**Geared servo joint for small robots**

**Who and why**
- Builders of small arms and walking robots, in labs and small firms, want a ready joint: motor, reduction, position sensing and drive in one body.
- Dealers stock one version, so it must work from the box on many machines. We expect to sell 3,000 a year.

**Performance**
- 2.5 N m continuous and 4.5 N m peak; top speed 320 rpm; endless rotation.
- Holds 2.5 kg on a 100 mm lever without a break. Most users bolt it to aluminium brackets, some to printed plastic.
- Takes 1,100 N sideways at the output face.
- No more than 0.2° of play at the output.
- Knows its output angle at power-up, without a homing move.
- Can be turned by hand with the power off. It need not hold a load then.

**Size and place**
- At most 60 mm in diameter, 48 mm long and 300 g.
- Dry indoor rooms.

**Must mate with**
- Rear bracket: six M3 screws on a 48 mm circle.
- Front bracket: 3 mm thick, 40 mm bore, six M2.5 countersunk screws on a 46 mm circle. The driven arm must clear it.
- Driven arm: six M3 screws on a 15 mm circle, 6 mm centring pin.
- Harness: six-way ZH plug, 1.5 mm pitch, entering from the side, with two contacts each for supply, return and RS485.
- Supply: 24 V, 84 W at rated load, 4 A at most. The robot has the fuse and emergency stop.
- Six joints share one bus. Address and termination are set without opening the body.

**Maker**
- A drive-technology firm with turning, milling, grinding, gear cutting, presswork, winding and electronics assembly. Regular suppliers cover casting, moulding, sheet metal, sintering, heat treatment, coatings and catalogue parts.

The designer's answer:

## What the joint has to carry

The payload asks for 2.5 kg × 9.81 × 0.1 m = 2.45 N m, so the continuous rating sizes the motor and its cooling. The 4.5 N m peak sizes teeth, pins and screws. The 1,100 N at the output face sizes the output bearings.

The 48 mm screw circle already asks for a body of about 53 mm. I take 53 mm and spend the remaining effort on length.

## Getting 2.5 N m into a short body

Motor torque grows roughly with diameter squared times length. The chosen stator is 40 mm across and 9.8 mm long. Masses below are scaled from the chosen joint's estimated 266 g.

| Option | At the brief's limits | Verdict |
|---|---|---|
| Direct drive | 60 mm body, 47 mm stator, 30 mm stack: 0.28 × (47/40)² × 30/9.8 = 1.2 N m | Half the torque needed |
| 6:1 stage | 54 mm body, 41 mm stator: stack 9.8 × 10/6 × (40/41)² = 15.5 mm, body 47.7 mm long; about 266 × (54/53)² × 47.7/42 = 314 g. A wider body is heavier still | Over 300 g |
| Reducer inside the stator | A 41 mm gear collar in a 47 mm stator leaves 3 mm for teeth and yoke | No room for copper |
| Inner rotor | 53 mm body: gap radius 26.5 − 2.3 − 8 = 16.2 mm, against 20.15 mm with an outer rotor. Stack 9.8 × (20.15/16.2)² = 15.2 mm, body 47.4 mm long; about 266 × 47.4/42 = 300 g | No margin left in length or mass |
| Outer rotor behind one 10:1 planetary stage | 53 × 42 mm | Chosen |

At 90% gear efficiency the motor must give 2.5 / (10 × 0.9) = 0.28 N m. I estimate 0.08 N m per ampere when hot: 3.5 A for rated torque and 6.3 A for peak. The rotor turns at 3,200 rpm at top speed.

## Ten to one in a single stage

A sun of 12 teeth, three planets of 48 and a fixed ring of 108 give 1 + 108/12 = 10. At module 0.3 the planets orbit at 9 mm and clear each other by 0.77 mm. The ring gear then fits the 37 mm bore that holds the output bearing, so one bore centres both. At module 0.4 its tooth roots alone would measure 44 mm.

The sun is the smallest gear. At 0.5 N m each mesh carries 0.5 / (3 × 0.0018) = 93 N. Bending is 93 / (6 × 0.3 × 0.25) = 207 MPa, and contact pressure about 190 × 2.5 × √(93 × 1.25 / (6 × 3.6)) = 1,100 MPa. Case-hardened steel endures about 430 and 1,500 MPa.

Each planet pin carries 4.5 / (3 × 0.009) = 167 N. It is held in a cheek at each end; even simply supported, with the load at mid-span, it sees 167 × 6.5 / 4 / 2.65 = 102 MPa. Three posts on the carrier ring set the gap between the cheeks, which leaves each planet 0.1 mm of end play.

Play at the output comes from 0.014 mm at the sun mesh, 0.025 mm at the ring mesh and 0.005 mm at the pins: (0.0195 + 0.005) / 9 = 0.0027 rad, or 9.4 arcmin.

The ring gear holds the output torque less the motor's: 4.5 − 0.5 = 4 N m. A 2 mm dowel keys it. If the press fit gave no help, the dowel would carry 4 / 0.0185 = 216 N, or 69 MPa in shear. Three radial M2.5 screws join the two housings and carry 4 / (3 × 0.025) = 53 N each.

## Keeping the flange straight

One ball bearing would leave the payload's moment to its internal clearance. I put a 25 × 37 × 7 bearing in front of the planets and a 12 × 18 × 4 bearing behind them, 14.7 mm apart, with a 25 N wave washer to take up their play.

The side load gives 1,100 × 19.5 / 14.7 = 1,460 N at the front and 360 N at the rear. Static ratings are about 2.6 kN and 0.5 kN.

The second bearing need not lengthen the body by its full width, because the rotor disc arches over its boss.

## A rotor on short bearings

The stator sits on a collar of the main housing, with both 5 × 11 × 4 rotor bearings inside it. Their centres are only 4.5 mm apart, and the sun's mesh lies 14 mm ahead of the front one. The sun must therefore start central among the planets. The 50 mm spigot between the housings has 0.03 mm of play. A radial shift of 0.015 mm uses 2 × 0.015 × tan 20° = 0.011 mm of the sun mesh's 0.014 mm. But the H6/f5 fit allows up to 0.052 mm of play, less what the pressed ring gear swells the spigot. Without that swelling, 2 × 0.026 × tan 20° = 0.019 mm would jam the mesh, so the housings must be paired for 0.03 mm.

## Angle at power-up

A rotor encoder alone cannot tell which of ten turns it is in. A second one reads a ring magnet with seven pole pairs on the carrier. Seven and ten share no factor, so each output angle gives its own pair of readings. The output chip sits outside the gear room and reads through a 0.8 mm aluminium wall. The motor chip hangs under the drive board, 0.7 mm from its magnet.

## Board, heat and wires

The drive board lies behind the motor. Two silicone pads, squeezed from 1.5 to 1.2 mm, carry heat from six MOSFETs into the cover. The DIP switch shows through a window: three ways give eight addresses and the fourth sets termination.

Three phase leads and two thermistor leads rise through the housing floor. A flat cable from the output encoder runs in a wall groove, behind a film that keeps it off the rotor. No wire crosses a moving joint.

## Pieces, materials and processes

At 3,000 a year I machine the housings from bar. Cast ones would still need every seat turned.

| Piece | Material | Process and what it asks |
|---|---|---|
| Main and front housings, cover, bearing plate | 6061-T6 | Turn, mill or drill, anodise; round seats on one axis |
| Carrier, carrier ring, rotor disc | 7075-T6 | Turn, then mill or drill; strong threads and press seats |
| Ring gear | 42CrMo4 | Turn tempered tube, broach, grind; teeth run right through |
| Planets, sun shaft | 16MnCr5 | Turn, hob, case-harden, grind; the sun needs a run-out neck |
| Rotor ring | S355 | Turn from tube, zinc plate |
| Stator laminations | M270-35A | Stamp; one flat profile |
| Magnet holder | Brass C360 | Turn from hexagon bar |
| Two boards | FR4 | Etch, place, reflow |

Bearings, pins, magnets, screws, sockets and chips are bought.

## Building and opening it

1. Press the rotor bearings into the main housing, lay the flat cable, stick the film over it and bond in the wound stator.
2. Bring the rotor in from the front. From the rear, add its wave washer and the magnet holder, which pulls it home.
3. Build the reducer in the front housing: bearing, carrier, dowel, ring gear, pins, planets, carrier ring, bearing plate and sensor board.
4. Latch the cable, slide the reducer onto the sun and fit the radial screws.
5. Slide the drive board down the five leads, screw it on, solder them and latch the flat cable to it. Close the cover.

Four screws open the cover for inspection. Changing the board means unsoldering five leads. The pressed and bonded ring gear is not a service part.

## Check against the brief

| Target | Verdict |
|---|---|
| 2.5 N m continuous, 2.5 kg at 100 mm | To be tested on a metal bracket, with an estimated 16 W of loss. Missed on plastic: the thermistor lowers the current, and the load can sink. Fins would not do: if they doubled the π × 0.06 × (0.048 + 0.03) = 0.0147 m² of a 60 × 48 mm body, 16 W would still heat it by 16 / (10 × 0.0294) = 54 K, at about 10 W/m²K in still air, and printed PLA softens near 60 °C. The rear face needs a metal plate wider than the body, open at the switch window and sized by a heat run on a plastic bracket; it exceeds the 60 mm and may cost more than the 300 − 266 = 34 g left, so the buyer must agree. The drive warns the robot over the bus 20 K before it lowers the current. If all 16 W stayed in the stator's 16 g of copper and 32 g of sheet, that would leave 20 × (16 × 0.385 + 32 × 0.46) / 16 = 26 s to set the load down. At standstill one phase can take two thirds of the copper loss, which about halves that time, and the thermistor may sit on another phase. The drive must therefore also reckon each phase's heat from its current; the heat run must confirm it |
| 4.5 N m peak | 0.08 × 6.3 × 10 × 0.9 = 4.5 N m; to be tested. The 4 A supply allows it only up to about (96 − 16 × (6.3/3.5)²) × 0.9 / 4.5 = 8.8 rad/s, or 84 rpm |
| 320 rpm | To be tested: an estimated 310 rpm, and 320 with overmodulation |
| 1,100 N sideways | Bearings hold by static rating; whole joint to be tested |
| Play, 0.2° (12 arcmin) | 9.4 arcmin calculated with nominal teeth. Tolerances may add 2.6 arcmin, or 0.014 mm over both meshes; to be tested |
| Angle at power-up | Unique by 7 against 10; the field at the output chip is to be tested |
| Endless rotation | Met: no stops or crossing wires |
| Turned by hand | No brake and one stage; effort to be tested |
| 60 × 48 mm | Met: 53 × 42 mm, without the plate for plastic brackets |
| 300 g | 250 g nominal; the pieces may add up to an estimated 266 g, without that plate. To be weighed |
| Dry rooms | Met; socket opening and switch window are unsealed |
| Brackets and arm | Met: six M3 on 48 mm at the rear, six M2.5 on 46 mm in front, six M3 on 15 mm and a 6 mm H7 bore for the arm. The flange face stands 3.5 mm proud, 0.5 mm beyond the bracket. A 40 mm pilot would have no play in the 40 mm bore, so it measures 39.96 mm |
| 24 V, 84 W, 4 A | 84 / 24 = 3.5 A; to be tested. Rated torque at 320 rpm is out of reach: 84 W at the flange plus 16 W of loss is more than the 96 W that 4 A gives, even before gear loss. Question to the buyer: will rated torque do up to at most (84 − 16) × 0.9 / 2.5 = 24.5 rad/s, or 234 rpm, where the joint draws its 84 W? |
| ZH harness | It fits, but the contact rating is missed: 4 A puts 2 A on each supply contact, twice its rating, and it can overheat. Supply and return need a plug of their own, rated for at least 4 A, which takes room in the housing's side and changes the harness, so the buyer must agree. The mounting screws leave no room beside the ZH socket; a place elsewhere, within 60 × 48 mm, is still to be checked |
| Six joints, set from outside | Met: eight addresses. A closed rear bracket would cover the window |

The plug contacts and the cooling on plastic brackets are the weakest spots. The 0.35 mm sheet also costs more iron loss at high speed than thinner sheet would.

The model that follows has neither the power plug nor the metal plate yet, and both hold up its release. So do the processor, RS485 transceiver, gate driver, current amplifiers and converters: they aren't drawn yet, and their room on the drive board must be laid out.

design.py (build123d, millimetres) builds the pieces and their assembly, and ends with product, the parts list, where each made piece names the folder of its shop programs. Its other words: bodies: what moves as one, the first standing still; joins: how the copies of a body hold; joints: a tree, each at 0 in the pose drawn; couples: gears, screws, belts and cables; cables: drawn only; order: each copy with the way it comes from, and how far; show: about six seconds of the product at work; stands: false if it is held, hung or bolted down; mounted: what a wall, door or bench holds; planet: wheels on a carrier; in_place: wound, tied or threaded where it sits; yearly: how many are made in a year; spec: the ratings, loads, sizes and flows of such a product; drives: what moves each axis; tools: tool points with their payload. Part 1 of 2:

FILE: design.py
"""Geared servo joint, size 4010, 10:1: outrunner, planetary stage, two encoders and drive in one body.

 Every *_Z is a height above the flange face, and the sockets face -y."""

import math

from build123d import *


# ---------------------------------------------------------------- outside
BODY_D = 53
LENGTH = 42
FACE_Z = 3.5                    # front mounting face; how far pilot and flange stand out of it
SEAM_Z = 6                      # front housing to main housing
COVER_Z = 39                    # main housing to cover
FLAT_Y = 25                     # flat on the socket side
LEDGE_Z = 33.4                  # foot of the flat and floor of the socket's notch
COVER_CHAMFER = 0.5
SEAM_CHAMFER = 0.15
LEAD_IN = 0.3
EDGE = 0.2
SLIP = 0.04                     # play of pilots and bonded seats, taken off the shaft

MOUNT_HOLES, MOUNT_PCD, MOUNT_CLEAR_D = 6, 48, 3.2
MOUNT_THREAD_DEPTH = 4.4        # M3 in the housing, under the cover's holes
COVER_SCREWS, COVER_SCREW_PCD, COVER_SCREW_ANGLE = 4, 49, 45
COVER_SCREW_L, COVER_THREAD_DEPTH = 5, 4.7
RECESS_W, RECESS_DEPTH, RECESS_FLARE = 4.2, 2, 0.4
HEAD_KNURLS, HEAD_KNURL_L, HEAD_KNURL_DEPTH = 24, 1.4, 0.1      # on the cover screws
M2_CLEAR_D = 2.2
SIDE_SCREW_ANGLES = (90, 210, 330)
SIDE_SCREW_Z, SIDE_SCREW_L, SIDE_HEAD_D, SIDE_HEAD_H = 10, 6, 4.4, 1.5  # ISO 7046 M2.5
SIDE_CLEAR_D, SIDE_SINK_D, SIDE_MOUTH_D = 2.7, 4.7, 3.1
SIDE_BORE_DEPTH = SIDE_HEAD_H - (SIDE_SINK_D - 2.5) / 2                 # takes the head's rim
WINDOW_W, WINDOW_L, WINDOW_R, SWITCH_Y = 5.7, 7, 0.6, 8
SOCKET_NOTCH_W, SOCKET_NOTCH_Y, SOCKET_NOTCH_R = 12.8, 19.7, 1.2
TONGUE_NOTCH_W, TONGUE_NOTCH_Z, TONGUE_ROOF_Z = 14.4, 37.6, 39.6
PORT_NOTCH_W, PORT_ROOF_Z = 11.4, 41.2
LAMP_NOTCH_X, LAMP_NOTCH_W, LAMP_NOTCH_Y, LAMP_ROOF_Z = 4.8, 4, 20, 40
NOTCH_END_Y, NOTCH_R = 18, 1.6          # inner end of the notches

PITCH = {1.6: 0.35, 2: 0.4, 2.5: 0.45, 3: 0.5}          # ISO metric coarse
TAP_DRILL = {1.6: 1.25, 2: 1.6, 2.5: 2.05, 3: 2.5}
DRILL_POINT = 140

# ---------------------------------------------------------------- output end
FLANGE_D, FLANGE_HOLES, FLANGE_PCD, FLANGE_HOLE_ANGLE, FLANGE_THREAD_DEPTH = 25, 6, 15, 30, 5
FLANGE_PILOT_D, FLANGE_PILOT_DEPTH = 6, 3               # H7
PILOT_D, PILOT_Z = 40 - SLIP, 0.5
FRONT_HOLES, FRONT_PCD, FRONT_THREAD_DEPTH = 6, 46, 4   # M2.5: a 3 mm bracket on countersunk screws stays behind the flange face
BEARING_BORE, BEARING_OD, BEARING_W, BEARING_Z = 25, 37, 7, 1.3     # 6805
JOURNAL_D, BEARING_SEAT_D = 25.01, 36.99                            # m5 and M7
BEARING_TOP_Z = BEARING_Z + BEARING_W                               # also the carrier's inner face
BEARING_INNER_D, BEARING_OUTER_D, SEAL_GAP, SEAL_SET_BACK = 28.8, 33.4, 0.2, 0.3
INNER_LIP_D, OUTER_LIP_D = 28, 34       # each lip touches one ring only
SUN_ROOM_D, SUN_ROOM_DEPTH = 9, 1.5
RETAINER_PCD, RETAINER_SCREW_ANGLE, RETAINER_SCREW_L, RETAINER_THREAD_DEPTH = 21, 60, 12, 4.2
RETAINER_HEAD_D, RETAINER_SINK_D = 2.24 * 2, 4.6        # ISO 10642 M2
RETAINER_HEAD_DROP = (RETAINER_SINK_D - RETAINER_HEAD_D) / 2

# ---------------------------------------------------------------- planetary stage
MODULE = 0.3
PRESSURE_ANGLE = 20
SUN_TEETH, PLANET_TEETH, PLANETS = 12, 48, 3
RING_TEETH = SUN_TEETH + 2 * PLANET_TEETH
RATIO = 1 + RING_TEETH / SUN_TEETH
SHIFT = 0.3                     # added on the sun, taken off planets and ring
THINNING = 0.007                # off each tooth of sun and planets
RING_THINNING = 0.018           # off each tooth of the ring, whose mesh also takes up press fit, run-out and the hot carrier's growth
RING_TIP_CUT = 0.04             # the ring's tips are shortened, to stay out of the planets' root fillets
ORBIT_R = MODULE * (SUN_TEETH + PLANET_TEETH) / 2
SUN_TIP_D = MODULE * (SUN_TEETH + 2 + 2 * SHIFT)
SUN_ROOT_D = MODULE * (SUN_TEETH - 2.5 + 2 * SHIFT)
PLANET_TIP_D = MODULE * (PLANET_TEETH + 2 - 2 * SHIFT)
PLANET_ROOT_D = MODULE * (PLANET_TEETH - 2.5 - 2 * SHIFT)
RING_TIP_D = MODULE * (RING_TEETH - 2 - 2 * SHIFT) + 2 * RING_TIP_CUT
RING_ROOT_D = MODULE * (RING_TEETH + 2.5 - 2 * SHIFT)
PLANET_W, NEEDLE_OD, PLANET_BORE = 6, 6.5, 6.49         # HK0306 in an N6 bore: a tighter one would jam its needles
CUP_RACE_D, CUP_LIP_D, CUP_LIP_T = 5.6, 3.6, 0.5
SHIM_BORE, SHIM_OD, SHIM_T, END_PLAY = 3.05, 8, 0.2, 0.05       # the shims reach past the bore's lead-in, onto the planet's ground faces
PLANET_Z = BEARING_TOP_Z + SHIM_T + END_PLAY
CAGE_H = PLANET_W + 2 * (SHIM_T + END_PLAY)             # the carrier ring's three posts set the planets' end play
CAGE_BORE, PLANET_ROOM_D = 16, 15.5
CARRIER_RING_T, CARRIER_RING_BORE = 2.2, 9.3
CARRIER_RING_TOP_Z = BEARING_TOP_Z + CAGE_H + CARRIER_RING_T
PIN_D, PIN_L, PIN_ROOM = 3, 14, 0.6     # one flat ram seats ring and pins; the room under a pin takes its length's tolerance
PIN_PRESS_D, PIN_DRILL_D, PIN_DRILL_PAST = 2.985, 2.8, 0.6
PIN_Z = CARRIER_RING_TOP_Z - PIN_L
PIN_HOLE_DEPTH = BEARING_TOP_Z - PIN_Z + PIN_ROOM
RING_MAGNET_OD, RING_MAGNET_ID, RING_MAGNET_T = 32, 27, 1.5
SOFT_BOND = 0.2                         # of silicone inside the ring magnet: it takes the hub's 0.03 of growth at 100 C
RING_W, RING_PRESS, RING_RELIEF = 6.6, 0.02, 0.2
RING_OD = BEARING_SEAT_D + RING_PRESS
RING_LEAD_L = 2                         # a slip fit, so that the ring finds its dowel before the press begins
DOWEL_D, DOWEL_L, DOWEL_PRESS_D = 2, 8, 1.98            # radial, on +x: its inner end keys the ring gear, its outer end the shell
DOWEL_R, DOWEL_Z = 17.5, 11.2
RING_KEYWAY_W, RING_KEYWAY_R = 2.02, 17.3
SHELL_KEYWAY_W, SHELL_KEYWAY_R, SHELL_KEYWAY_Z = 3.2, 25.9, 12.6
SPIGOT_D, SPIGOT_TOP_Z = 50, 13
SPIGOT_PLAY = 0.03                      # H6/f5, masked from the anodising: swollen by the ring gear, it centres the sun among the planets
POCKET_ARC = 60
POCKET_ANGLES = range(POCKET_ARC, 360, POCKET_ARC)      # none at the dowel
COLLAR_D, LOBE_W, LOBE_R, LOBE_Z = 41, 7, 3.5, 9.4

# ---------------------------------------------------------------- bearing plate and the carrier's second bearing
THIN_BORE, THIN_OD, THIN_W = 12, 18, 4                  # 6701
THIN_INNER_D, THIN_OUTER_D, THIN_SEAL_BORE, THIN_BALL_D = 13.8, 16.2, 14.1, 1.6
THIN_JOURNAL_D, THIN_SEAT_D, THIN_LIP_D, THIN_LIP_T = 11.99, 17.99, 16.6, 0.6           # g5 and M7
PRELOAD_BORE, PRELOAD_H = 12.1, 0.5                     # the wave washer under its inner ring loads both bearings
THIN_Z = CARRIER_RING_TOP_Z + PRELOAD_H
PLATE_D, PLATE_WALL, PLATE_FLOOR_Z, PLATE_PLAY = 46.4, 0.8, 15, 0.01                    # it centres on the ring gear
PLATE_DECK_Z, PLATE_WEB_Z, BOSS_TOP_Z = PLATE_FLOOR_Z + PLATE_WALL, THIN_Z + PLATE_WALL, THIN_Z + THIN_W + THIN_LIP_T
MAGNET_ROOM_D, BOSS_D = 32.6, 19.8
PLATE_SCREWS, PLATE_PCD, PLATE_SCREW_ANGLE, PLATE_SCREW_L, PLATE_THREAD_DEPTH = 3, 42.4, 30, 6, 3.9

# ---------------------------------------------------------------- motor
SLOTS, POLES = 24, 28
STATOR_D, STATOR_BORE, STATOR_FLAT_Y, STATOR_Z = 40, 24, 11.5, 22.3
SHEETS, SHEET_T = 28, 0.35
STACK_L = SHEETS * SHEET_T
STATOR_TOP_Z = STATOR_Z + STACK_L
YOKE_R, TOOTH_W, SHOE_R, SLOT_MOUTH, SLOT_CORNER_R = 13.2, 1.8, 19.2, 1.3, 0.2
COAT_T, COAT_ID, COAT_OD = 0.15, 25.4, 39.6             # slot insulation; bore and pole faces stay bare
COIL_IN_R, COIL_OUT_R, END_TURN, COIL_GAP = 13.4, 18.6, 1.5, 0.1        # 9 turns lie on the coat and 4 on those
END_TURN_GAP = 1.1                      # to the rotor disc; varnish, sheet and end turns may use 0.8 of it
WINDING_TOP_Z = STATOR_TOP_Z + END_TURN
CROSSOVER_R, CROSSOVER_D = 13.5, 1.2
AIR_GAP, MAGNET_T, MAGNET_L, MAGNET_ARC, MAGNET_Z = 0.3, 1.5, 10, 10.5, 22.2
MAGNET_R = STATOR_D / 2 + AIR_GAP
MAGNET_SEAT_ARC = 10.8                  # teeth on the disc's rim keep the magnets apart
BELL_ID, BELL_OD, BELL_PRESS = 2 * (MAGNET_R + MAGNET_T), 46, 0.05
DISC_T, RUNNING_GAP = 1, 0.4
DISC_Z = STATOR_Z - END_TURN - END_TURN_GAP - DISC_T
HUB_D = 9                               # runs in the carrier ring's bore as a gap seal
DOME_ID, DOME_OD, DOME_Z = 20.4, 22.2, BOSS_TOP_Z + RUNNING_GAP         # the disc arches over the bearing plate's boss
HUB_TOP_Z = DOME_Z + DISC_T
BELL_L = MAGNET_Z + MAGNET_L - DISC_Z - DISC_T
VENTS, VENT_D, VENT_PCD = 6, 7, 31.5
SUN_Z, SUN_W, NECK_D = 8.2, 6.5, 2.9    # the neck lets the hob run out
SHAFT_D, SHAFT_PRESS, SHAFT_COLLAR_D = 5, 0.03, 6.4
KNURL_L = 1.6                           # the hub seat's end at the collar is knurled; drawn plain
SHAFT_JOURNAL_D = 4.99                  # g5: the wave washer must slide the inner rings
SMALL_OD, SMALL_W, SMALL_FLANGE_D, SMALL_FLANGE_T = 11, 4, 12.6, 0.8    # MF115
SMALL_INNER_D, SMALL_OUTER_D, SHIELD_BORE, WASHER_BORE = 6.9, 9.6, 7.2, 5.1
SMALL_BALL_D, SMALL_BALL_PCD, RACE_PLAY = 1.6, 8, 0.02
SMALL_SEAT_D = 10.99                    # M7
FRONT_BEARING_Z = HUB_TOP_Z + RUNNING_GAP               # also the end of the stator's collar
BEARING_GAP = 0.5                       # left empty, so that the preload goes through the balls
REAR_BEARING_Z = FRONT_BEARING_Z + SMALL_W + BEARING_GAP
WAVE_Z, WAVE_H = REAR_BEARING_Z + SMALL_W, 0.4
SHAFT_END_Z = WAVE_Z + WAVE_H           # the magnet holder is screwed home on it, and so sets the wave washer
SEAT_AT, COLLAR_AT, JOURNAL_AT, SHAFT_L = (z - SUN_Z for z in (DISC_Z, HUB_TOP_Z, FRONT_BEARING_Z, SHAFT_END_Z))    # from the shaft's tip
HOLDER_AF, HOLDER_H, HOLDER_BORE = 8, 3.4, 6.1          # a hexagon, for a nut driver
STEM_D, STEM_L, STEM_RELIEF_D, STEM_RELIEF_L, STEM_HOLE_DEPTH = 3, 4.7, 2.3, 1.3, 5.5   # M3
BUTTON_D, BUTTON_T = 6, 1.5             # the motor encoder's magnet

# ---------------------------------------------------------------- inside the main housing
CHAMBER_D, SHOULDER_Z, CEILING_Z = 48.4, 17.8, 32.6
STATOR_SHOULDER_D, COIL_ROOM_D, COIL_ROOM_Z = 25, 38.2, 34
HUB_ROOM_D, HOLDER_ROOM_D = 19, 19
SEAT_FRONT_Z, SEAT_REAR_Z = FRONT_BEARING_Z + SMALL_FLANGE_T, WAVE_Z - SMALL_FLANGE_T
BAY_D, BAY_FLOOR_Z = 43, 35.2
POST_PCD, POST_W, POST_R = 35, 5.2, 2.5
LEAD_WINDOW_X, LEAD_WINDOW_W, LEAD_WINDOW_L = -14.6, 6, 16
CABLE_WAY_Y, CABLE_WAY_W, CABLE_WAY_D = 22.4, 9, 5
CABLE_Y, CABLE_T, CABLE_BEND_R = 24.6, 0.15, 1.2        # the flat cable is 3.5 wide
GUARD_ARC, GUARD_T, GUARD_L, GUARD_Z = 36, 0.15, 14.5, 18
COVER_PILOT_Z, COVER_POCKET_D, COVER_ROOF_Z = 38.3, 41.4, 41

# ---------------------------------------------------------------- boards and what they carry
BOARD_T, TONGUE_W = 1, 13.6
BOARD_Z = COVER_Z - BOARD_T
BOARD_D, BOARD_CORNER_R, BOARD_SCREW_L = 40.8, 1, 4
SOCKET_W, SOCKET_L, SOCKET_H, SOCKET_PINS, SOCKET_PITCH = 12, 5, 3.7, 6, 1.5    # JST ZH
SOCKET_MOUTH_W, SOCKET_MOUTH_H, SOCKET_KEY_W, SOCKET_KEY_H = 9.3, 2.5, 10.3, 0.6
SOCKET_PIN_W, SOCKET_PIN_DROP = 0.4, 1.9
PORT_W, PORT_L, PORT_H, PORT_PITCH, PORT_AT = 7.2, 4.2, 1.9, 1.25, (-1.7, -22.7)
PORT_MOUTH_W, INSERT_W = 4.8, 4.2
LAMP_AT, LAMP_SIZE = (5, -23.8), (1.6, 0.8, 0.5)        # 0603
SWITCH_W, SWITCH_L, SWITCH_H, SWITCH_WAYS, SWITCH_PITCH = 5.4, 6.35, 2.4, 4, 1.27      # Copal CHS
SLIDER_X, SLIDER_W, SLIDER_H, SLIDER_TRAVEL = -0.4, 0.8, 0.4, 0.8

# ---------------------------------------------------------------- electrics under the covers
MOTOR_CHIP, OUTPUT_CHIP = (5, 4.4, 1.1), (3, 3, 0.85)   # TSSOP-16, QFN-16
LEAD_X, PHASE_YS, THERMISTOR_YS = -13, (-6, -2, 2), (4, 6)      # where the stator's five leads are soldered into the drive board
PHASE_HOLE_D, THERMISTOR_HOLE_D = 1.1, 0.7
FET_W, FET_H, FET_OFFSET = 3.3, 0.8, 3.2                # one each side of a phase lead
PAD_W, PAD_L, PAD_T = 4, 12, 1.5                        # one on each row of MOSFETs, which squeeze it by a fifth
THERMISTOR_AT = (-16, 4.3)
FLEX_SOCKET_Y, FLEX_SOCKET_W, FLEX_SOCKET_L, FLEX_SOCKET_H = 17.2, 5, 3.2, 1
CABLE_LOOP_Y, CABLE_LOOP_R = 13.2, 0.5                  # the flat cable's spare length lies over that socket and turns back into it
SENSOR_T, SENSOR_ID, SENSOR_OD, SENSOR_FROM, SENSOR_TO = 0.8, 34.6, 46.6, 68, 138       # a sector on the bearing plate
SENSOR_CHIP_R, SENSOR_CHIP_ANGLE, SENSOR_SOCKET_Y = 19.7, 110, 20.2                     # the ring magnet gives the chip 14 to 23 mT
SENSOR_SCREW_R, SENSOR_SCREW_ANGLES, SENSOR_HOLE_D, SENSOR_SCREW_L = 20.8, (75, 131), 1.8, 3
SENSOR_TOP_Z = PLATE_DECK_Z + SENSOR_T
CABLE_LOW_Z, CABLE_END_Z = SENSOR_TOP_Z + FLEX_SOCKET_H / 2, COVER_Z + FLEX_SOCKET_H / 2
CABLE_HIGH_Z = CABLE_END_Z + 2 * CABLE_LOOP_R

UP = (Align.CENTER, Align.CENTER, Align.MIN)
DOWN = (Align.CENTER, Align.CENTER, Align.MAX)


# ================================================================ helpers
def polar(radius, degrees):
    return radius * math.cos(math.radians(degrees)), radius * math.sin(math.radians(degrees))


def circle_of(diameter, count, start=0):
    return [polar(diameter / 2, start + 360 * k / count) for k in range(count)]


MOUNT_POINTS = circle_of(MOUNT_PCD, MOUNT_HOLES)
COVER_SCREW_POINTS = circle_of(COVER_SCREW_PCD, COVER_SCREWS, COVER_SCREW_ANGLE)
POST_POINTS = circle_of(POST_PCD, COVER_SCREWS, COVER_SCREW_ANGLE)
FRONT_POINTS = circle_of(FRONT_PCD, FRONT_HOLES)
FLANGE_POINTS = circle_of(FLANGE_PCD, FLANGE_HOLES, FLANGE_HOLE_ANGLE)
PIN_POINTS = circle_of(2 * ORBIT_R, PLANETS)
RETAINER_POINTS = circle_of(RETAINER_PCD, PLANETS, RETAINER_SCREW_ANGLE)
PLATE_POINTS = circle_of(PLATE_PCD, PLATE_SCREWS, PLATE_SCREW_ANGLE)
VENT_POINTS = circle_of(VENT_PCD, VENTS)
SENSOR_SCREW_POINTS = [polar(SENSOR_SCREW_R, angle) for angle in SENSOR_SCREW_ANGLES]
SENSOR_CHIP_AT = polar(SENSOR_CHIP_R, SENSOR_CHIP_ANGLE)
FET_XS = (LEAD_X - FET_OFFSET, LEAD_X + FET_OFFSET)
FET_POINTS = [(x, y) for y in PHASE_YS for x in FET_XS]
RECESS_CORNER_X = math.sqrt(BODY_D ** 2 - RECESS_W ** 2) / 2
SOCKET_PIN_XS = [(k - (SOCKET_PINS - 1) / 2) * SOCKET_PITCH for k in range(SOCKET_PINS)]
SLIDER_YS = [(k - (SWITCH_WAYS - 1) / 2) * SWITCH_PITCH for k in range(SWITCH_WAYS)]


def section(*corners):
    """Half the section of a round piece, from corners (diameter, z) or (diameter, z, chamfer)."""
    points = [Vector(c[0] / 2, c[1]) for c in corners]
    outline = []
    for k, corner in enumerate(corners):
        if len(corner) == 2:
            outline.append(points[k])
        else:
            outline += [points[k] + (points[n % len(points)] - points[k]).normalized() * corner[2] for n in (k - 1, k + 1)]
    with BuildSketch(Plane.XZ) as half:
        with BuildLine():
            Polyline(*outline, close=True)
        make_face()
    return half.sketch


def point_length(d, angle=DRILL_POINT):
    return d / 2 / math.tan(math.radians(angle / 2))


def drill_depth(size, thread_depth):
    """The full diameter of a tap drill goes 1.6 pitches past the thread."""
    return thread_depth + 1.6 * PITCH[size]


def blind_hole(d, depth, drill_d, drilled):
    """What a tapped or reamed blind hole takes away, downward from z = 0."""
    step = [(d, -depth), (drill_d, -depth)] if d > drill_d else []
    with BuildPart() as hole:
        revolve(section((0, 0), (d, 0), *step, (drill_d, -drilled), (0, -drilled - point_length(drill_d))), Axis.Z)
    return hole.part


def tapped_hole(size, depth):
    return blind_hole(size, depth, TAP_DRILL[size], drill_depth(size, depth))


def radial(diameter, z):
    """Three places round the body, each with its z axis pointing outward."""
    return [Rot(0, 0, angle) * Pos(diameter / 2, 0, z) * Rot(0, 90, 0) for angle in SIDE_SCREW_ANGLES]


def notch(width, end_y, radius):
    """A notch that comes in from the socket side and ends end_y from the axis."""
    with BuildSketch() as outline:
        with Locations((0, -end_y - BODY_D / 4)):
            RectangleRounded(width, BODY_D / 2, radius)
    return outline.sketch


def half_tooth(teeth, shift, thinning, radius):
    """Half the angle, in degrees, that an involute tooth takes up at a radius."""
    alpha = math.radians(PRESSURE_ANGLE)
    local = math.acos(min(1, MODULE * teeth / 2 * math.cos(alpha) / radius))
    at_pitch = (math.pi / 2 + 2 * shift * math.tan(alpha) - thinning / MODULE) / teeth
    return math.degrees(at_pitch + math.tan(alpha) - alpha - math.tan(local) + local)


def gear_outline(teeth, shift, thinning, root_d, tip_d):
    """A spur gear with a tooth on +x; with negative thinning, the hollow of an internal gear."""
    root, tip, step = root_d / 2, tip_d / 2, 360 / teeth
    start = max(root, MODULE * teeth / 2 * math.cos(math.radians(PRESSURE_ANGLE)))

    def on_flank(side, radius):
        return polar(radius, side * half_tooth(teeth, shift, thinning, radius))

    with BuildLine() as tooth:
        for side in (-1, 1):
            ThreePointArc(*[on_flank(side, r) for r in (start, (start + tip) / 2, tip)])
            if start > root:
                Line(on_flank(side, root), on_flank(side, start))
        ThreePointArc(on_flank(-1, tip), (tip, 0), on_flank(1, tip))
        ThreePointArc(on_flank(1, root), polar(root, step / 2), polar(root, step - half_tooth(teeth, shift, thinning, root)))
    with BuildSketch() as outline:
        make_face([edge.rotate(Axis.Z, k * step) for k in range(teeth) for edge in tooth.edges()])
    return outline.sketch


def corners_at(sketch, radius):
    return [v for v in sketch.vertices() if abs(math.hypot(v.X, v.Y) - radius) < 1e-4]


def sector(inside, outside, start, end):
    """Part of a ring, between two diameters and two angles."""
    with BuildSketch() as part_of_ring:
        with BuildLine():
            arcs = [CenterArc((0, 0), d / 2, start, end - start) for d in (inside, outside)]
            for at in (0, 1):
                Line(arcs[0] @ at, arcs[1] @ at)
        make_face()
    return part_of_ring.sketch


def bay_outline():
    """The room under the drive board, round its four posts."""
    with BuildSketch() as bay:
        Circle(BAY_D / 2)
        with PolarLocations(POST_PCD / 2 + POST_W, COVER_SCREWS, COVER_SCREW_ANGLE):
            SlotCenterToCenter(2 * POST_W, POST_W, mode=Mode.SUBTRACT)
        fillet([v for v in corners_at(bay, BAY_D / 2) if abs(v.Y) > 1], POST_R)
    return bay.sketch


def pocket_outline():
    """What is milled out of the spigot between two screws' lobes, about +x; it runs on past the spigot."""
    with BuildSketch() as pocket:
        add(sector(COLLAR_D, 2 * BODY_D, -POCKET_ARC / 2, POCKET_ARC / 2))
        with PolarLocations(0, 2, -POCKET_ARC / 2, POCKET_ARC, endpoint=True):
            Rectangle(4 * BODY_D, LOBE_W, mode=Mode.SUBTRACT)
        fillet(corners_at(pocket, COLLAR_D / 2), LOBE_R)
    return pocket.sketch


def slot_corners():
    """One stator slot about +x as (x, y, corner radius); its mouth runs on past the rim."""
    half = math.radians(180 / SLOTS)

    def on_tooth(radius):
        return polar(radius, math.degrees(half - math.asin(TOOTH_W / 2 / radius)))

    upper = [(*on_tooth(YOKE_R), SLOT_CORNER_R), (*on_tooth(SHOE_R - 0.4), SLOT_CORNER_R),
             (SHOE_R + 0.1, SLOT_MOUTH / 2, SLOT_CORNER_R), (STATOR_D / 2 + 0.5, SLOT_MOUTH / 2, SLOT_CORNER_R)]
    return [(x, -y, r) for x, y, r in upper] + upper[::-1]


def slot_outline():
    with BuildSketch() as slot:
        with BuildLine():
            FilletPolyline(*[(x, y) for x, y, _ in slot_corners()], radius=SLOT_CORNER_R, close=True)
        make_face()
    return slot.sketch


def shell_keyway():
    with BuildSketch() as keyway:
        with Locations((SHELL_KEYWAY_R - SHELL_KEYWAY_W, 0)):
            SlotOverall(2 * SHELL_KEYWAY_W, SHELL_KEYWAY_W)
    return keyway.sketch


def cable_way():
    with BuildSketch() as way:
        with Locations((0, CABLE_WAY_Y)):
            SlotOverall(CABLE_WAY_W, CABLE_WAY_D)
    return way.sketch


def board_outline():
    with BuildSketch() as outline:
        Circle(BOARD_D / 2)
        Rectangle(TONGUE_W, FLAT_Y, align=(Align.CENTER, Align.MAX))
        fillet([v for v in corners_at(outline, BOARD_D / 2) if v.Y < -1], BOARD_CORNER_R)
    return outline.sketch


def sensor_outline():
    with BuildSketch() as outline:
        add(sector(SENSOR_ID, SENSOR_OD, SENSOR_FROM, SENSOR_TO))
        fillet(outline.vertices(), BOARD_CORNER_R)
    return outline.sketch


def cross_recess(span, depth):
    with BuildPart() as recess:
        Cone(span / 5, span / 2, depth, align=DOWN)
        with BuildSketch():
            Rectangle(2 * span, span / 4)
            Rectangle(span / 4, 2 * span)
        extrude(amount=-depth, mode=Mode.INTERSECT)
    return recess.part


# ================================================================ housings, on the flange face as their datum
def make_main_housing():
    """Shell, floor, stator collar and rotor bearing seat in one."""
    with BuildPart() as housing:
        revolve(section(
            (SPIGOT_D, SEAM_Z, LEAD_IN), (BODY_D, SEAM_Z, SEAM_CHAMFER), (BODY_D, COVER_Z, SEAM_CHAMFER),
            (BAY_D, COVER_Z, LEAD_IN), (BAY_D, BOARD_Z), (HOLDER_ROOM_D, BOARD_Z), (HOLDER_ROOM_D, SEAT_REAR_Z),
            (SMALL_SEAT_D, SEAT_REAR_Z, LEAD_IN), (SMALL_SEAT_D, SEAT_FRONT_Z, LEAD_IN), (HUB_ROOM_D, SEAT_FRONT_Z),
            (HUB_ROOM_D, FRONT_BEARING_Z), (STATOR_BORE - SLIP, FRONT_BEARING_Z, LEAD_IN), (STATOR_BORE - SLIP, STATOR_TOP_Z),
            (STATOR_SHOULDER_D, STATOR_TOP_Z), (STATOR_SHOULDER_D, COIL_ROOM_Z), (COIL_ROOM_D, COIL_ROOM_Z),
            (COIL_ROOM_D, CEILING_Z), (CHAMBER_D, CEILING_Z), (CHAMBER_D, SHOULDER_Z), (SPIGOT_D, SHOULDER_Z)), Axis.Z)
        # keyway that clocks the reducer, and flat that clocks the stator
        extrude(Plane.XY.offset(SEAM_Z) * shell_keyway(), SHELL_KEYWAY_Z - SEAM_Z, mode=Mode.SUBTRACT)
        with Locations((0, STATOR_FLAT_Y - SLIP / 2, STATOR_Z)):
            Box(STATOR_BORE / 2, 1, STACK_L, align=(Align.CENTER, Align.MIN, Align.MIN), mode=Mode.SUBTRACT)
        # board bay, the window for the stator's leads and the groove for the flat cable
        extrude(Plane.XY.offset(BAY_FLOOR_Z) * bay_outline(), BOARD_Z - BAY_FLOOR_Z, mode=Mode.SUBTRACT)
        with BuildSketch(Plane.XY.offset(STATOR_TOP_Z)):
            with Locations((LEAD_WINDOW_X, 0)):
                RectangleRounded(LEAD_WINDOW_W, LEAD_WINDOW_L, POST_R)
        extrude(amount=BAY_FLOOR_Z - STATOR_TOP_Z, mode=Mode.SUBTRACT)
        extrude(Plane.XY.offset(SHOULDER_Z) * cable_way(), COVER_Z - SHOULDER_Z, mode=Mode.SUBTRACT)
        # socket side: the flat and the stepped notch
        with Locations((0, -FLAT_Y, LEDGE_Z)):
            Box(BODY_D, BODY_D, LENGTH, align=(Align.CENTER, Align.MAX, Align.MIN), mode=Mode.SUBTRACT)
        extrude(Plane.XY.offset(LEDGE_Z) * notch(SOCKET_NOTCH_W, SOCKET_NOTCH_Y, SOCKET_NOTCH_R), LENGTH, mode=Mode.SUBTRACT)
        extrude(Plane.XY.offset(TONGUE_NOTCH_Z) * notch(TONGUE_NOTCH_W, NOTCH_END_Y, NOTCH_R), LENGTH, mode=Mode.SUBTRACT)
        # threads for mounting, cover and board
        with Locations(*[(x, y, COVER_Z) for x, y in MOUNT_POINTS]):
            add(tapped_hole(3, MOUNT_THREAD_DEPTH), mode=Mode.SUBTRACT)
        with Locations(*[(x, y, COVER_Z) for x, y in COVER_SCREW_POINTS]):
            add(tapped_hole(2, COVER_THREAD_DEPTH), mode=Mode.SUBTRACT)
        with Locations(*[(x, y, BOARD_Z) for x, y in POST_POINTS]):
            Hole(2 / 2, BOARD_Z - CEILING_Z)
        with Locations(*radial(BODY_D - 2 * SIDE_BORE_DEPTH, SIDE_SCREW_Z)):
            CounterSinkHole(SIDE_CLEAR_D / 2, SIDE_SINK_D / 2, BODY_D - SPIGOT_D, 90)
            Cylinder(SIDE_SINK_D / 2, SIDE_BORE_DEPTH, align=UP, mode=Mode.SUBTRACT)
    return housing.part


def make_rear_cover():
    """Lid over the board and heat sink of its MOSFETs."""
    with BuildPart() as cover:
        revolve(section(
            (0, COVER_ROOF_Z), (COVER_POCKET_D, COVER_ROOF_Z), (COVER_POCKET_D, COVER_PILOT_Z),
            (BAY_D - SLIP, COVER_PILOT_Z, LEAD_IN), (BAY_D - SLIP, COVER_Z), (BODY_D, COVER_Z, SEAM_CHAMFER),
            (BODY_D, LENGTH), (0, LENGTH)), Axis.Z)
        split(bisect_by=Plane.XZ.offset(FLAT_Y), keep=Keep.BOTTOM)
        chamfer(cover.faces().sort_by(Axis.Z)[-1].edges(), COVER_CHAMFER)
        # notches over the tongue, the serial socket, the lamp and the flat cable
        extrude(Plane.XY.offset(TONGUE_ROOF_Z) * notch(TONGUE_NOTCH_W, NOTCH_END_Y, NOTCH_R), -LENGTH, mode=Mode.SUBTRACT)
        extrude(Plane.XY.offset(PORT_ROOF_Z) * notch(PORT_NOTCH_W, NOTCH_END_Y, NOTCH_R), -LENGTH, mode=Mode.SUBTRACT)
        extrude(Pos(LAMP_NOTCH_X, 0, LAMP_ROOF_Z) * notch(LAMP_NOTCH_W, LAMP_NOTCH_Y, NOTCH_R), -LENGTH, mode=Mode.SUBTRACT)
        with BuildSketch(Plane.XY.offset(COVER_ROOF_Z)):
            add(cable_way())
            with Locations((0, CABLE_WAY_Y)):
                Rectangle(CABLE_WAY_W, CABLE_WAY_D, align=(Align.CENTER, Align.MAX))
        extrude(amount=-LENGTH, mode=Mode.SUBTRACT)
        # switch window, screw recesses with their flared mouths, and holes
        with BuildSketch(Plane.XY.offset(LENGTH)):
            with Locations((0, SWITCH_Y)):
                RectangleRounded(WINDOW_W, WINDOW_L, WINDOW_R)
            with PolarLocations((COVER_SCREW_PCD + RECESS_W) / 2, COVER_SCREWS, COVER_SCREW_ANGLE):
                SlotCenterToCenter(RECESS_W, RECESS_W)
            with PolarLocations(RECESS_CORNER_X + RECESS_W / 2, COVER_SCREWS, COVER_SCREW_ANGLE):
                RegularPolygon(RECESS_W + RECESS_FLARE, 4)
        extrude(amount=-RECESS_DEPTH, mode=Mode.SUBTRACT)
        with Locations(*[(x, y, LENGTH) for x, y in MOUNT_POINTS]):
            Hole(MOUNT_CLEAR_D / 2)
        with Locations(*[(x, y, LENGTH) for x, y in COVER_SCREW_POINTS]):
            Hole(M2_CLEAR_D / 2)
    return cover.part


def make_front_housing():
    """Holds output bearing and ring gear in one bore, and plugs into the shell."""
    with BuildPart() as housing:
        revolve(section(
            (OUTER_LIP_D, PILOT_Z), (PILOT_D, PILOT_Z, LEAD_IN), (PILOT_D, FACE_Z), (BODY_D, FACE_Z, LEAD_IN),
            (BODY_D, SEAM_Z, SEAM_CHAMFER), (SPIGOT_D - SPIGOT_PLAY, SEAM_Z), (SPIGOT_D - SPIGOT_PLAY, SPIGOT_TOP_Z, LEAD_IN),
            (BEARING_SEAT_D, SPIGOT_TOP_Z, LEAD_IN), (BEARING_SEAT_D, BEARING_Z), (OUTER_LIP_D, BEARING_Z)), Axis.Z)
        # lightened between the screws
        with BuildSketch(Plane.XY.offset(LOBE_Z)):
            with Locations(*[Rot(0, 0, angle) for angle in POCKET_ANGLES]):
                add(pocket_outline())
        extrude(amount=SPIGOT_TOP_Z, mode=Mode.SUBTRACT)
        with Locations(*[(x, y, SPIGOT_TOP_Z) for x, y in PLATE_POINTS]):
            add(tapped_hole(2, PLATE_THREAD_DEPTH), mode=Mode.SUBTRACT)
        with Locations(*[Location((x, y, FACE_Z), (180, 0, 0)) for x, y in FRONT_POINTS]):
            add(tapped_hole(2.5, FRONT_THREAD_DEPTH), mode=Mode.SUBTRACT)
        with Locations(*radial(SPIGOT_D, SIDE_SCREW_Z)):
            CounterSinkHole(2.5 / 2, SIDE_MOUTH_D / 2, SPIGOT_D / 4, 90)
        with Locations(Location((SPIGOT_D / 2, 0, DOWEL_Z), (0, 90, 0))):
            CounterSinkHole(DOWEL_PRESS_D / 2, DOWEL_PRESS_D / 2 + EDGE, SPIGOT_D / 4, 90)
    return housing.part


# ================================================================ reducer
def make_bearing_plate():
    """Shuts the gear room and holds the carrier's second bearing; the output encoder reads through its wall."""
    pilot, wall_d, lip_z = RING_OD + PLATE_PLAY, MAGNET_ROOM_D + 2 * PLATE_WALL, THIN_Z + THIN_W
    with BuildPart() as plate:
        revolve(section(
            (pilot, SPIGOT_TOP_Z, LEAD_IN), (PLATE_D, SPIGOT_TOP_Z, EDGE), (PLATE_D, PLATE_DECK_Z), (wall_d, PLATE_DECK_Z),
            (wall_d, PLATE_WEB_Z), (BOSS_D, PLATE_WEB_Z), (BOSS_D, BOSS_TOP_Z, LEAD_IN), (THIN_LIP_D, BOSS_TOP_Z), (THIN_LIP_D, lip_z),
            (THIN_SEAT_D, lip_z), (THIN_SEAT_D, THIN_Z, LEAD_IN), (MAGNET_ROOM_D, THIN_Z), (MAGNET_ROOM_D, PLATE_FLOOR_Z),
            (pilot, PLATE_FLOOR_Z)), Axis.Z)
        with Locations(*[(x, y, PLATE_DECK_Z) for x, y in PLATE_POINTS]):
            Hole(M2_CLEAR_D / 2)
        with Locations(*[(x, y, PLATE_DECK_Z) for x, y in SENSOR_SCREW_POINTS]):
            Hole(1.6 / 2)
    return plate.part


def make_carrier():
    """Output flange, bearing journal and the planet carrier's front cheek in one."""
    floor = BEARING_TOP_Z - SUN_ROOM_DEPTH
    with BuildPart() as carrier:
        revolve(section(
            (0, FLANGE_PILOT_DEPTH), (FLANGE_PILOT_D, FLANGE_PILOT_DEPTH), (FLANGE_PILOT_D, 0, LEAD_IN),
            (FLANGE_D, 0, EDGE), (FLANGE_D, PILOT_Z), (INNER_LIP_D, PILOT_Z, EDGE), (INNER_LIP_D, BEARING_Z),
            (JOURNAL_D, BEARING_Z), (JOURNAL_D, BEARING_TOP_Z, LEAD_IN), (SUN_ROOM_D, BEARING_TOP_Z), (SUN_ROOM_D, floor), (0, floor)), Axis.Z)
        with Locations(*[Location((x, y, 0), (180, 0, 0)) for x, y in FLANGE_POINTS]):
            add(tapped_hole(3, FLANGE_THREAD_DEPTH), mode=Mode.SUBTRACT)
        with Locations(*[(x, y, BEARING_TOP_Z) for x, y in RETAINER_POINTS]):
            add(tapped_hole(2, RETAINER_THREAD_DEPTH), mode=Mode.SUBTRACT)
        with Locations(*[(x, y, BEARING_TOP_Z) for x, y in PIN_POINTS]):
            add(blind_hole(PIN_PRESS_D, PIN_HOLE_DEPTH, PIN_DRILL_D, PIN_HOLE_DEPTH + PIN_DRILL_PAST), mode=Mode.SUBTRACT)
            Cone(PIN_PRESS_D / 2, PIN_PRESS_D / 2 + LEAD_IN, LEAD_IN, align=DOWN, mode=Mode.SUBTRACT)
    return carrier.part


def make_carrier_ring():
    """Rear cheek of the carrier, with the second bearing's journal and the encoder magnet's seat.

    Its three posts stand on the carrier and reach over the output bearing's inner ring.
    """
    top = CAGE_H + CARRIER_RING_T
    seat_d, seat, end = RING_MAGNET_ID - 2 * SOFT_BOND, top - RING_MAGNET_T, top + PRELOAD_H + THIN_W
    with BuildPart() as ring:
        revolve(section(
            (CARRIER_RING_BORE, CAGE_H), (CAGE_BORE, CAGE_H), (CAGE_BORE, 0), (INNER_LIP_D, 0), (INNER_LIP_D, seat), (seat_d, seat),
            (seat_d, top, EDGE), (THIN_JOURNAL_D, top), (THIN_JOURNAL_D, end, LEAD_IN), (CARRIER_RING_BORE, end, LEAD_IN)), Axis.Z)
        with Locations(*PIN_POINTS):
            Cylinder(PLANET_ROOM_D / 2, CAGE_H, align=UP, mode=Mode.SUBTRACT)
        with Locations(*[Location((x, y, CAGE_H), (180, 0, 0)) for x, y in PIN_POINTS]):
            CounterSinkHole(PIN_PRESS_D / 2, PIN_PRESS_D / 2 + LEAD_IN, counter_sink_angle=90)
        with Locations(*[(x, y, top) for x, y in RETAINER_POINTS]):
            CounterSinkHole(M2_CLEAR_D / 2, RETAINER_SINK_D / 2, counter_sink_angle=90)
    return ring.part


def make_ring_gear():
    """Fixed internal gear; its rim also retains the output bearing's outer ring and centres the bearing plate."""
    lead_d = BEARING_SEAT_D - SLIP
    with BuildPart() as ring:
        revolve(section((OUTER_LIP_D, 0), (lead_d, 0, LEAD_IN), (lead_d, RING_LEAD_L), (RING_OD, RING_LEAD_L), (RING_OD, RING_W),
                        (RING_TIP_D - 1, RING_W), (RING_TIP_D - 1, RING_RELIEF), (OUTER_LIP_D, RING_RELIEF)), Axis.Z)
        hollow = gear_outline(RING_TEETH, -SHIFT, -RING_THINNING, RING_TIP_D, RING_ROOT_D)
        extrude(Rot(0, 0, 180 / RING_TEETH) * hollow, RING_W, mode=Mode.SUBTRACT)
        with Locations((RING_KEYWAY_R, 0)):
            Box(RING_KEYWAY_W, RING_KEYWAY_W, RING_W, align=(Align.MIN, Align.CENTER, Align.MIN), mode=Mode.SUBTRACT)
    return ring.part


def make_planet():
    with BuildPart() as planet:
        extrude(gear_outline(PLANET_TEETH, -SHIFT, THINNING, PLANET_ROOT_D, PLANET_TIP_D), PLANET_W)
        with Locations((0, 0, PLANET_W)):
            CounterSinkHole(PLANET_BORE / 2, PLANET_BORE / 2 + LEAD_IN, counter_sink_angle=90)
    return planet.part


# ================================================================ motor
def make_sun_shaft():
    """Rotor shaft with the sun's teeth cut on its tip."""
    seat_d = SHAFT_D + SHAFT_PRESS
    with BuildPart() as shaft:
        extrude(gear_outline(SUN_TEETH, SHIFT, THINNING, SUN_ROOT_D, SUN_TIP_D), SUN_W)
        revolve(section((0, 0), (SUN_TIP_D + 2 * EDGE, 0, LEAD_IN + EDGE), (SUN_TIP_D + 2 * EDGE, SUN_W), (0, SUN_W)), Axis.Z, mode=Mode.INTERSECT)
        revolve(section(
            (0, SUN_W), (NECK_D, SUN_W), (NECK_D, SEAT_AT), (seat_d, SEAT_AT, LEAD_IN), (seat_d, COLLAR_AT), (SHAFT_COLLAR_D, COLLAR_AT),
            (SHAFT_COLLAR_D, JOURNAL_AT), (SHAFT_JOURNAL_D, JOURNAL_AT), (SHAFT_JOURNAL_D, SHAFT_L, LEAD_IN), (0, SHAFT_L)), Axis.Z)
        with Locations((0, 0, SHAFT_L)):
            add(tapped_hole(STEM_D, STEM_HOLE_DEPTH), mode=Mode.SUBTRACT)
    return shaft.part


def make_rotor_disc():
    """Joins shaft and magnet ring; the magnets stand on its rim, each between two teeth."""
    seats, dome, hub = MAGNET_Z - DISC_Z, DOME_Z - DISC_Z, HUB_TOP_Z - DISC_Z
    with BuildPart() as disc:
        revolve(section(
            (SHAFT_D, 0), (HUB_D, 0, LEAD_IN), (HUB_D, dome), (DOME_ID, dome), (DOME_ID, 0), (BELL_OD, 0, EDGE), (BELL_OD, DISC_T),
            (BELL_ID + BELL_PRESS, DISC_T), (BELL_ID + BELL_PRESS, hub, LEAD_IN), (2 * MAGNET_R, hub),
            (2 * MAGNET_R, DISC_T), (DOME_OD, DISC_T), (DOME_OD, hub), (SHAFT_D, hub, LEAD_IN)), Axis.Z)
        with BuildSketch(Plane.XY.offset(seats)):
            with PolarLocations(0, POLES):
                add(sector(STATOR_D, BELL_OD, -MAGNET_SEAT_ARC / 2, MAGNET_SEAT_ARC / 2))
        extrude(amount=hub - seats, mode=Mode.SUBTRACT)
        with Locations(*VENT_POINTS):
            Hole(VENT_D / 2)
    return disc.part


def make_rotor_ring():
    with BuildPart() as ring:
        revolve(section((BELL_ID, 0, LEAD_IN), (BELL_OD, 0, EDGE), (BELL_OD, BELL_L), (BELL_ID, BELL_L)), Axis.Z)
    return ring.part


def make_magnet_holder():
    """Brass cap screw that holds the rotor in its bearings and keeps the encoder's magnet off the steel shaft."""
    with BuildPart() as holder:
        with BuildSketch():
            RegularPolygon(HOLDER_AF / 2, 6, major_radius=False)
        extrude(amount=HOLDER_H)
        revolve(section(*shank(STEM_D, STEM_L), (STEM_D, -STEM_RELIEF_L), (STEM_RELIEF_D, -STEM_RELIEF_L), (STEM_RELIEF_D, 0), (0, 0)), Axis.Z)
        with Locations((0, 0, HOLDER_H)):
            Hole(HOLDER_BORE / 2, BUTTON_T)
        chamfer(holder.faces().sort_by(Axis.Z)[-1].inner_wires()[0].edges(), LEAD_IN)
    return holder.part


def make_lamination():
    with BuildSketch() as bore:
        Circle(STATOR_BORE / 2)
        split(bisect_by=Plane.XZ.offset(-STATOR_FLAT_Y))
    with BuildPart() as sheet:
        with BuildSketch():
            Circle(STATOR_D / 2)
            add(bore.sketch, mode=Mode.SUBTRACT)
            with PolarLocations(0, SLOTS, 180 / SLOTS):
                add(slot_outline(), mode=Mode.SUBTRACT)
        extrude(amount=SHEET_T)
    return sheet.part


def make_slot_insulation():
    """Epoxy coat on the stack's two ends and in its slots."""
    with BuildSketch() as coated_slot:
        add(slot_outline())
        offset(amount=-COAT_T)
    with BuildPart() as coat:
        with BuildSketch(Plane.XY.offset(-COAT_T)):
            Circle(COAT_OD / 2)
            Circle(COAT_ID / 2, mode=Mode.SUBTRACT)
            with PolarLocations(0, SLOTS, 180 / SLOTS):
                add(coated_slot.sketch, mode=Mode.SUBTRACT)
        extrude(amount=STACK_L + 2 * COAT_T)
        with BuildSketch():
            Circle(STATOR_D / 2)
            with PolarLocations(0, SLOTS, 180 / SLOTS):
                add(slot_outline(), mode=Mode.SUBTRACT)
        extrude(amount=STACK_L, mode=Mode.SUBTRACT)
    return coat.part


def make_winding():
    """24 tooth coils of 13 turns in star and the bundle of wires between them, each as its envelope"""
    with BuildPart() as coil:
        for radius in (COIL_IN_R, COIL_OUT_R):
            with BuildSketch(Plane.YZ.offset(radius)):
                width = 2 * radius * math.tan(math.radians(180 / SLOTS)) - COIL_GAP
                with Locations((0, STACK_L / 2)):
                    RectangleRounded(width, STACK_L + 2 * END_TURN, 0.9 * END_TURN)
        loft()
        with Locations((0, 0, STACK_L / 2)):
            Box(STATOR_D, TOOTH_W + 2 * COAT_T, STACK_L + 2 * COAT_T, mode=Mode.SUBTRACT)
    with BuildPart() as winding:
        with PolarLocations(0, SLOTS):
            add(coil.part)
        middle = STACK_L + (COAT_T + END_TURN) / 2
        inner, outer = 2 * CROSSOVER_R - CROSSOVER_D, 2 * CROSSOVER_R + CROSSOVER_D
        low, high = middle - CROSSOVER_D / 2, middle + CROSSOVER_D / 2
        revolve(section((inner, low, LEAD_IN), (outer, low), (outer, high), (inner, high, LEAD_IN)), Axis.Z)
    return winding.part


def make_rotor_magnet():
    with BuildPart() as magnet:
        revolve(section((2 * MAGNET_R, 0), (BELL_ID - SLIP, 0), (BELL_ID - SLIP, MAGNET_L), (2 * MAGNET_R, MAGNET_L)), Axis.Z, MAGNET_ARC)
    return magnet.part


# ================================================================ boards
def make_drive_board():
    with BuildPart() as board:
        extrude(board_outline(), BOARD_T)
        with Locations(*POST_POINTS):
            Hole(M2_CLEAR_D / 2)
        for ys, d in ((PHASE_YS, PHASE_HOLE_D), (THERMISTOR_YS, THERMISTOR_HOLE_D)):
            with Locations(*[(LEAD_X, y) for y in ys]):
                Hole(d / 2)
    return board.part


def make_sensor_board():
    with BuildPart() as board:
        extrude(sensor_outline(), SENSOR_T)
        with Locations(*SENSOR_SCREW_POINTS):
            Hole(SENSOR_HOLE_D / 2)
    return board.part


# ================================================================ bought: bearings and fasteners
def make_tube(bore, outside, height):
    with BuildPart() as tube:
        Cylinder(outside / 2, height, align=UP)
        Hole(bore / 2)
    return tube.part


def make_output_inner_ring():
    with BuildPart() as ring:
        revolve(section((BEARING_BORE, 0, LEAD_IN), (BEARING_INNER_D, 0), (BEARING_INNER_D, BEARING_W),
                        (BEARING_BORE, BEARING_W, LEAD_IN)), Axis.Z)
    return ring.part


def make_output_outer_ring():
    """Outer ring with balls and set-back seals as one"""
    lip_d, low, high = BEARING_INNER_D + 2 * SEAL_GAP, SEAL_SET_BACK, BEARING_W - SEAL_SET_BACK
    with BuildPart() as ring:
        revolve(section((lip_d, low), (BEARING_OUTER_D, low), (BEARING_OUTER_D, 0), (BEARING_OD, 0, LEAD_IN),
                        (BEARING_OD, BEARING_W, LEAD_IN), (BEARING_OUTER_D, BEARING_W), (BEARING_OUTER_D, high), (lip_d, high)), Axis.Z)
    return ring.part


def make_carrier_inner_ring():
    with BuildPart() as ring:
        revolve(section((THIN_BORE, 0, EDGE), (THIN_INNER_D, 0), (THIN_INNER_D, THIN_W), (THIN_BORE, THIN_W, EDGE)), Axis.Z)
        with Locations((0, 0, THIN_W / 2)):
            Torus((THIN_BORE + THIN_OD) / 4, THIN_BALL_D / 2 + RACE_PLAY, mode=Mode.SUBTRACT)
    return ring.part

def make_carrier_outer_ring():
    """Outer ring with the seals and the row of balls as one"""
    with BuildPart() as ring:
        revolve(section((THIN_SEAL_BORE, EDGE), (THIN_OUTER_D, EDGE), (THIN_OUTER_D, 0), (THIN_OD, 0, EDGE), (THIN_OD, THIN_W, EDGE),
                        (THIN_OUTER_D, THIN_W), (THIN_OUTER_D, THIN_W - EDGE), (THIN_SEAL_BORE, THIN_W - EDGE)), Axis.Z)
        with Locations((0, 0, THIN_W / 2)):
            Torus((THIN_BORE + THIN_OD) / 4, THIN_BALL_D / 2)
    return ring.part


def make_rotor_inner_ring():
    with BuildPart() as ring:
        revolve(section((SHAFT_D, 0, EDGE), (SMALL_INNER_D, 0), (SMALL_INNER_D, SMALL_W), (SHAFT_D, SMALL_W, EDGE)), Axis.Z)
        with Locations((0, 0, SMALL_W / 2)):
            Torus(SMALL_BALL_PCD / 2, SMALL_BALL_D / 2 + RACE_PLAY, mode=Mode.SUBTRACT)
    return ring.part


def make_rotor_outer_ring():
    """Flanged outer ring, its flange at z = 0, with the shields and the row of balls as one"""
    with BuildPart() as ring:
        revolve(section(
            (SHIELD_BORE, EDGE), (SMALL_OUTER_D, EDGE), (SMALL_OUTER_D, 0), (SMALL_FLANGE_D, 0), (SMALL_FLANGE_D, SMALL_FLANGE_T),
            (SMALL_OD, SMALL_FLANGE_T), (SMALL_OD, SMALL_W, EDGE), (SMALL_OUTER_D, SMALL_W), (SMALL_OUTER_D, SMALL_W - EDGE),
            (SHIELD_BORE, SMALL_W - EDGE)), Axis.Z)
        with Locations((0, 0, SMALL_W / 2)):
            Torus(SMALL_BALL_PCD / 2, SMALL_BALL_D / 2)
    return ring.part


def make_needle_cup():
    low, high = CUP_LIP_T, PLANET_W - CUP_LIP_T
    with BuildPart() as cup:
        revolve(section((CUP_LIP_D, 0), (NEEDLE_OD, 0, LEAD_IN), (NEEDLE_OD, PLANET_W, LEAD_IN), (CUP_LIP_D, PLANET_W),
                        (CUP_LIP_D, high), (CUP_RACE_D, high), (CUP_RACE_D, low), (CUP_LIP_D, low)), Axis.Z)
    return cup.part


def make_needle_set():
    """Needles and cage as their envelope"""
    outside, low, high = CUP_RACE_D - END_PLAY, CUP_LIP_T + END_PLAY, PLANET_W - CUP_LIP_T - END_PLAY
    with BuildPart() as needles:
        revolve(section((PIN_D, low), (outside, low), (outside, high), (PIN_D, high)), Axis.Z)
    return needles.part


def make_dowel(d, length):
    with BuildPart() as dowel:
        Cylinder(d / 2, length, align=UP)
        chamfer(dowel.edges().filter_by(GeomType.CIRCLE), d / 10)
    return dowel.part


def make_button_magnet():
    with BuildPart() as magnet:
        Cylinder(BUTTON_D / 2, BUTTON_T, align=UP)
        chamfer(magnet.edges().filter_by(GeomType.CIRCLE), EDGE)
    return magnet.part


def shank(d, length):
    return [(0, -length), (d, -length, 0.6 * PITCH[d])]


def make_cap_screw(length):
    """ISO 4762 M2, with a knurled head."""
    with BuildPart() as screw:
        revolve(section(*shank(2, length), (2, 0), (3.8, 0), (3.8, 2, EDGE), (0, 2)), Axis.Z)
        with BuildSketch():
            with PolarLocations(3.8 / 2, HEAD_KNURLS):
                RegularPolygon(HEAD_KNURL_DEPTH, 4)
        extrude(amount=HEAD_KNURL_L, mode=Mode.SUBTRACT)
        with BuildSketch(Plane.XY.offset(2)):
            RegularPolygon(1.5 / 2, 6, major_radius=False)
        extrude(amount=-1.1, mode=Mode.SUBTRACT)
    return screw.part


def make_side_screw():
    with BuildPart() as screw:
        revolve(section(*shank(2.5, SIDE_SCREW_L), (2.5, -SIDE_HEAD_H), (SIDE_HEAD_D, (SIDE_HEAD_D - 2.5) / 2 - SIDE_HEAD_H),
                        (SIDE_HEAD_D, 0, SEAM_CHAMFER), (0, 0)), Axis.Z)
        add(cross_recess(2.7, 1.3), mode=Mode.SUBTRACT)
    return screw.part


def make_retainer_screw():
    with BuildPart() as screw:
        revolve(section(*shank(2, RETAINER_SCREW_L), (2, (2 - RETAINER_HEAD_D) / 2), (RETAINER_HEAD_D, 0), (0, 0)), Axis.Z)
        with BuildSketch():
            RegularPolygon(1.3 / 2, 6, major_radius=False)
        extrude(amount=-0.9, mode=Mode.SUBTRACT)
    return screw.part


def make_board_screw():
    with BuildPart() as screw:
        revolve(section(*shank(2, BOARD_SCREW_L), (2, 0), (4, 0), (4, 1.6, 0.8), (0, 1.6)), Axis.Z)
        with Locations((0, 0, 1.6)):
            add(cross_recess(2, 1), mode=Mode.SUBTRACT)
    return screw.part


def make_sensor_screw():
    with BuildPart() as screw:
        revolve(section(*shank(1.6, SENSOR_SCREW_L), (1.6, 0), (3, 0), (3, 0.6, EDGE), (0, 0.6)), Axis.Z)
        with Locations((0, 0, 0.6)):
            add(cross_recess(1.6, 0.6), mode=Mode.SUBTRACT)
    return screw.part


# ================================================================ bought: electrical parts, each standing on z = 0
def make_block(width, length, height):
    with BuildPart() as block:
        Box(width, length, height, align=UP)
    return block.part


def make_bus_socket():
    """JST ZH side-entry header, mouth at y = 0; it hangs under the board."""
    with BuildPart() as socket:
        Box(SOCKET_W, SOCKET_L, SOCKET_H, align=(Align.CENTER, Align.MIN, Align.MIN))
        chamfer(socket.edges().filter_by(Axis.Z).group_by(Axis.Y)[-1], LEAD_IN)
        with BuildSketch(Plane.XZ):
            with Locations((0, SOCKET_PIN_DROP - 0.25)):
                Rectangle(SOCKET_MOUTH_W, SOCKET_MOUTH_H)
            with Locations((0, SOCKET_PIN_DROP + 0.1)):
                Rectangle(SOCKET_KEY_W, SOCKET_KEY_H)       # keyways for the plug's ribs
        extrude(amount=-(SOCKET_L - 1), mode=Mode.SUBTRACT)
        with BuildSketch(Plane.XZ):
            with Locations(*[(x, SOCKET_PIN_DROP) for x in SOCKET_PIN_XS]):
                Rectangle(SOCKET_PIN_W, SOCKET_PIN_W)
        extrude(amount=-SOCKET_L, mode=Mode.SUBTRACT)
    return socket.part


def make_bus_pin():
    """One contact of that header, cranked down to its pad behind the body."""
    low, high, back = SOCKET_PIN_DROP - SOCKET_PIN_W / 2, SOCKET_PIN_DROP + SOCKET_PIN_W / 2, SOCKET_L + SOCKET_PIN_W
    with BuildPart() as pin:
        with BuildSketch(Plane.YZ):
            Polygon((0.5, low), (SOCKET_L, low), (SOCKET_L, 0), (back + 1, 0), (back + 1, SOCKET_PIN_W), (back, SOCKET_PIN_W),
                    (back, high), (0.5, high), align=None)
        extrude(amount=SOCKET_PIN_W / 2, both=True)
    return pin.part
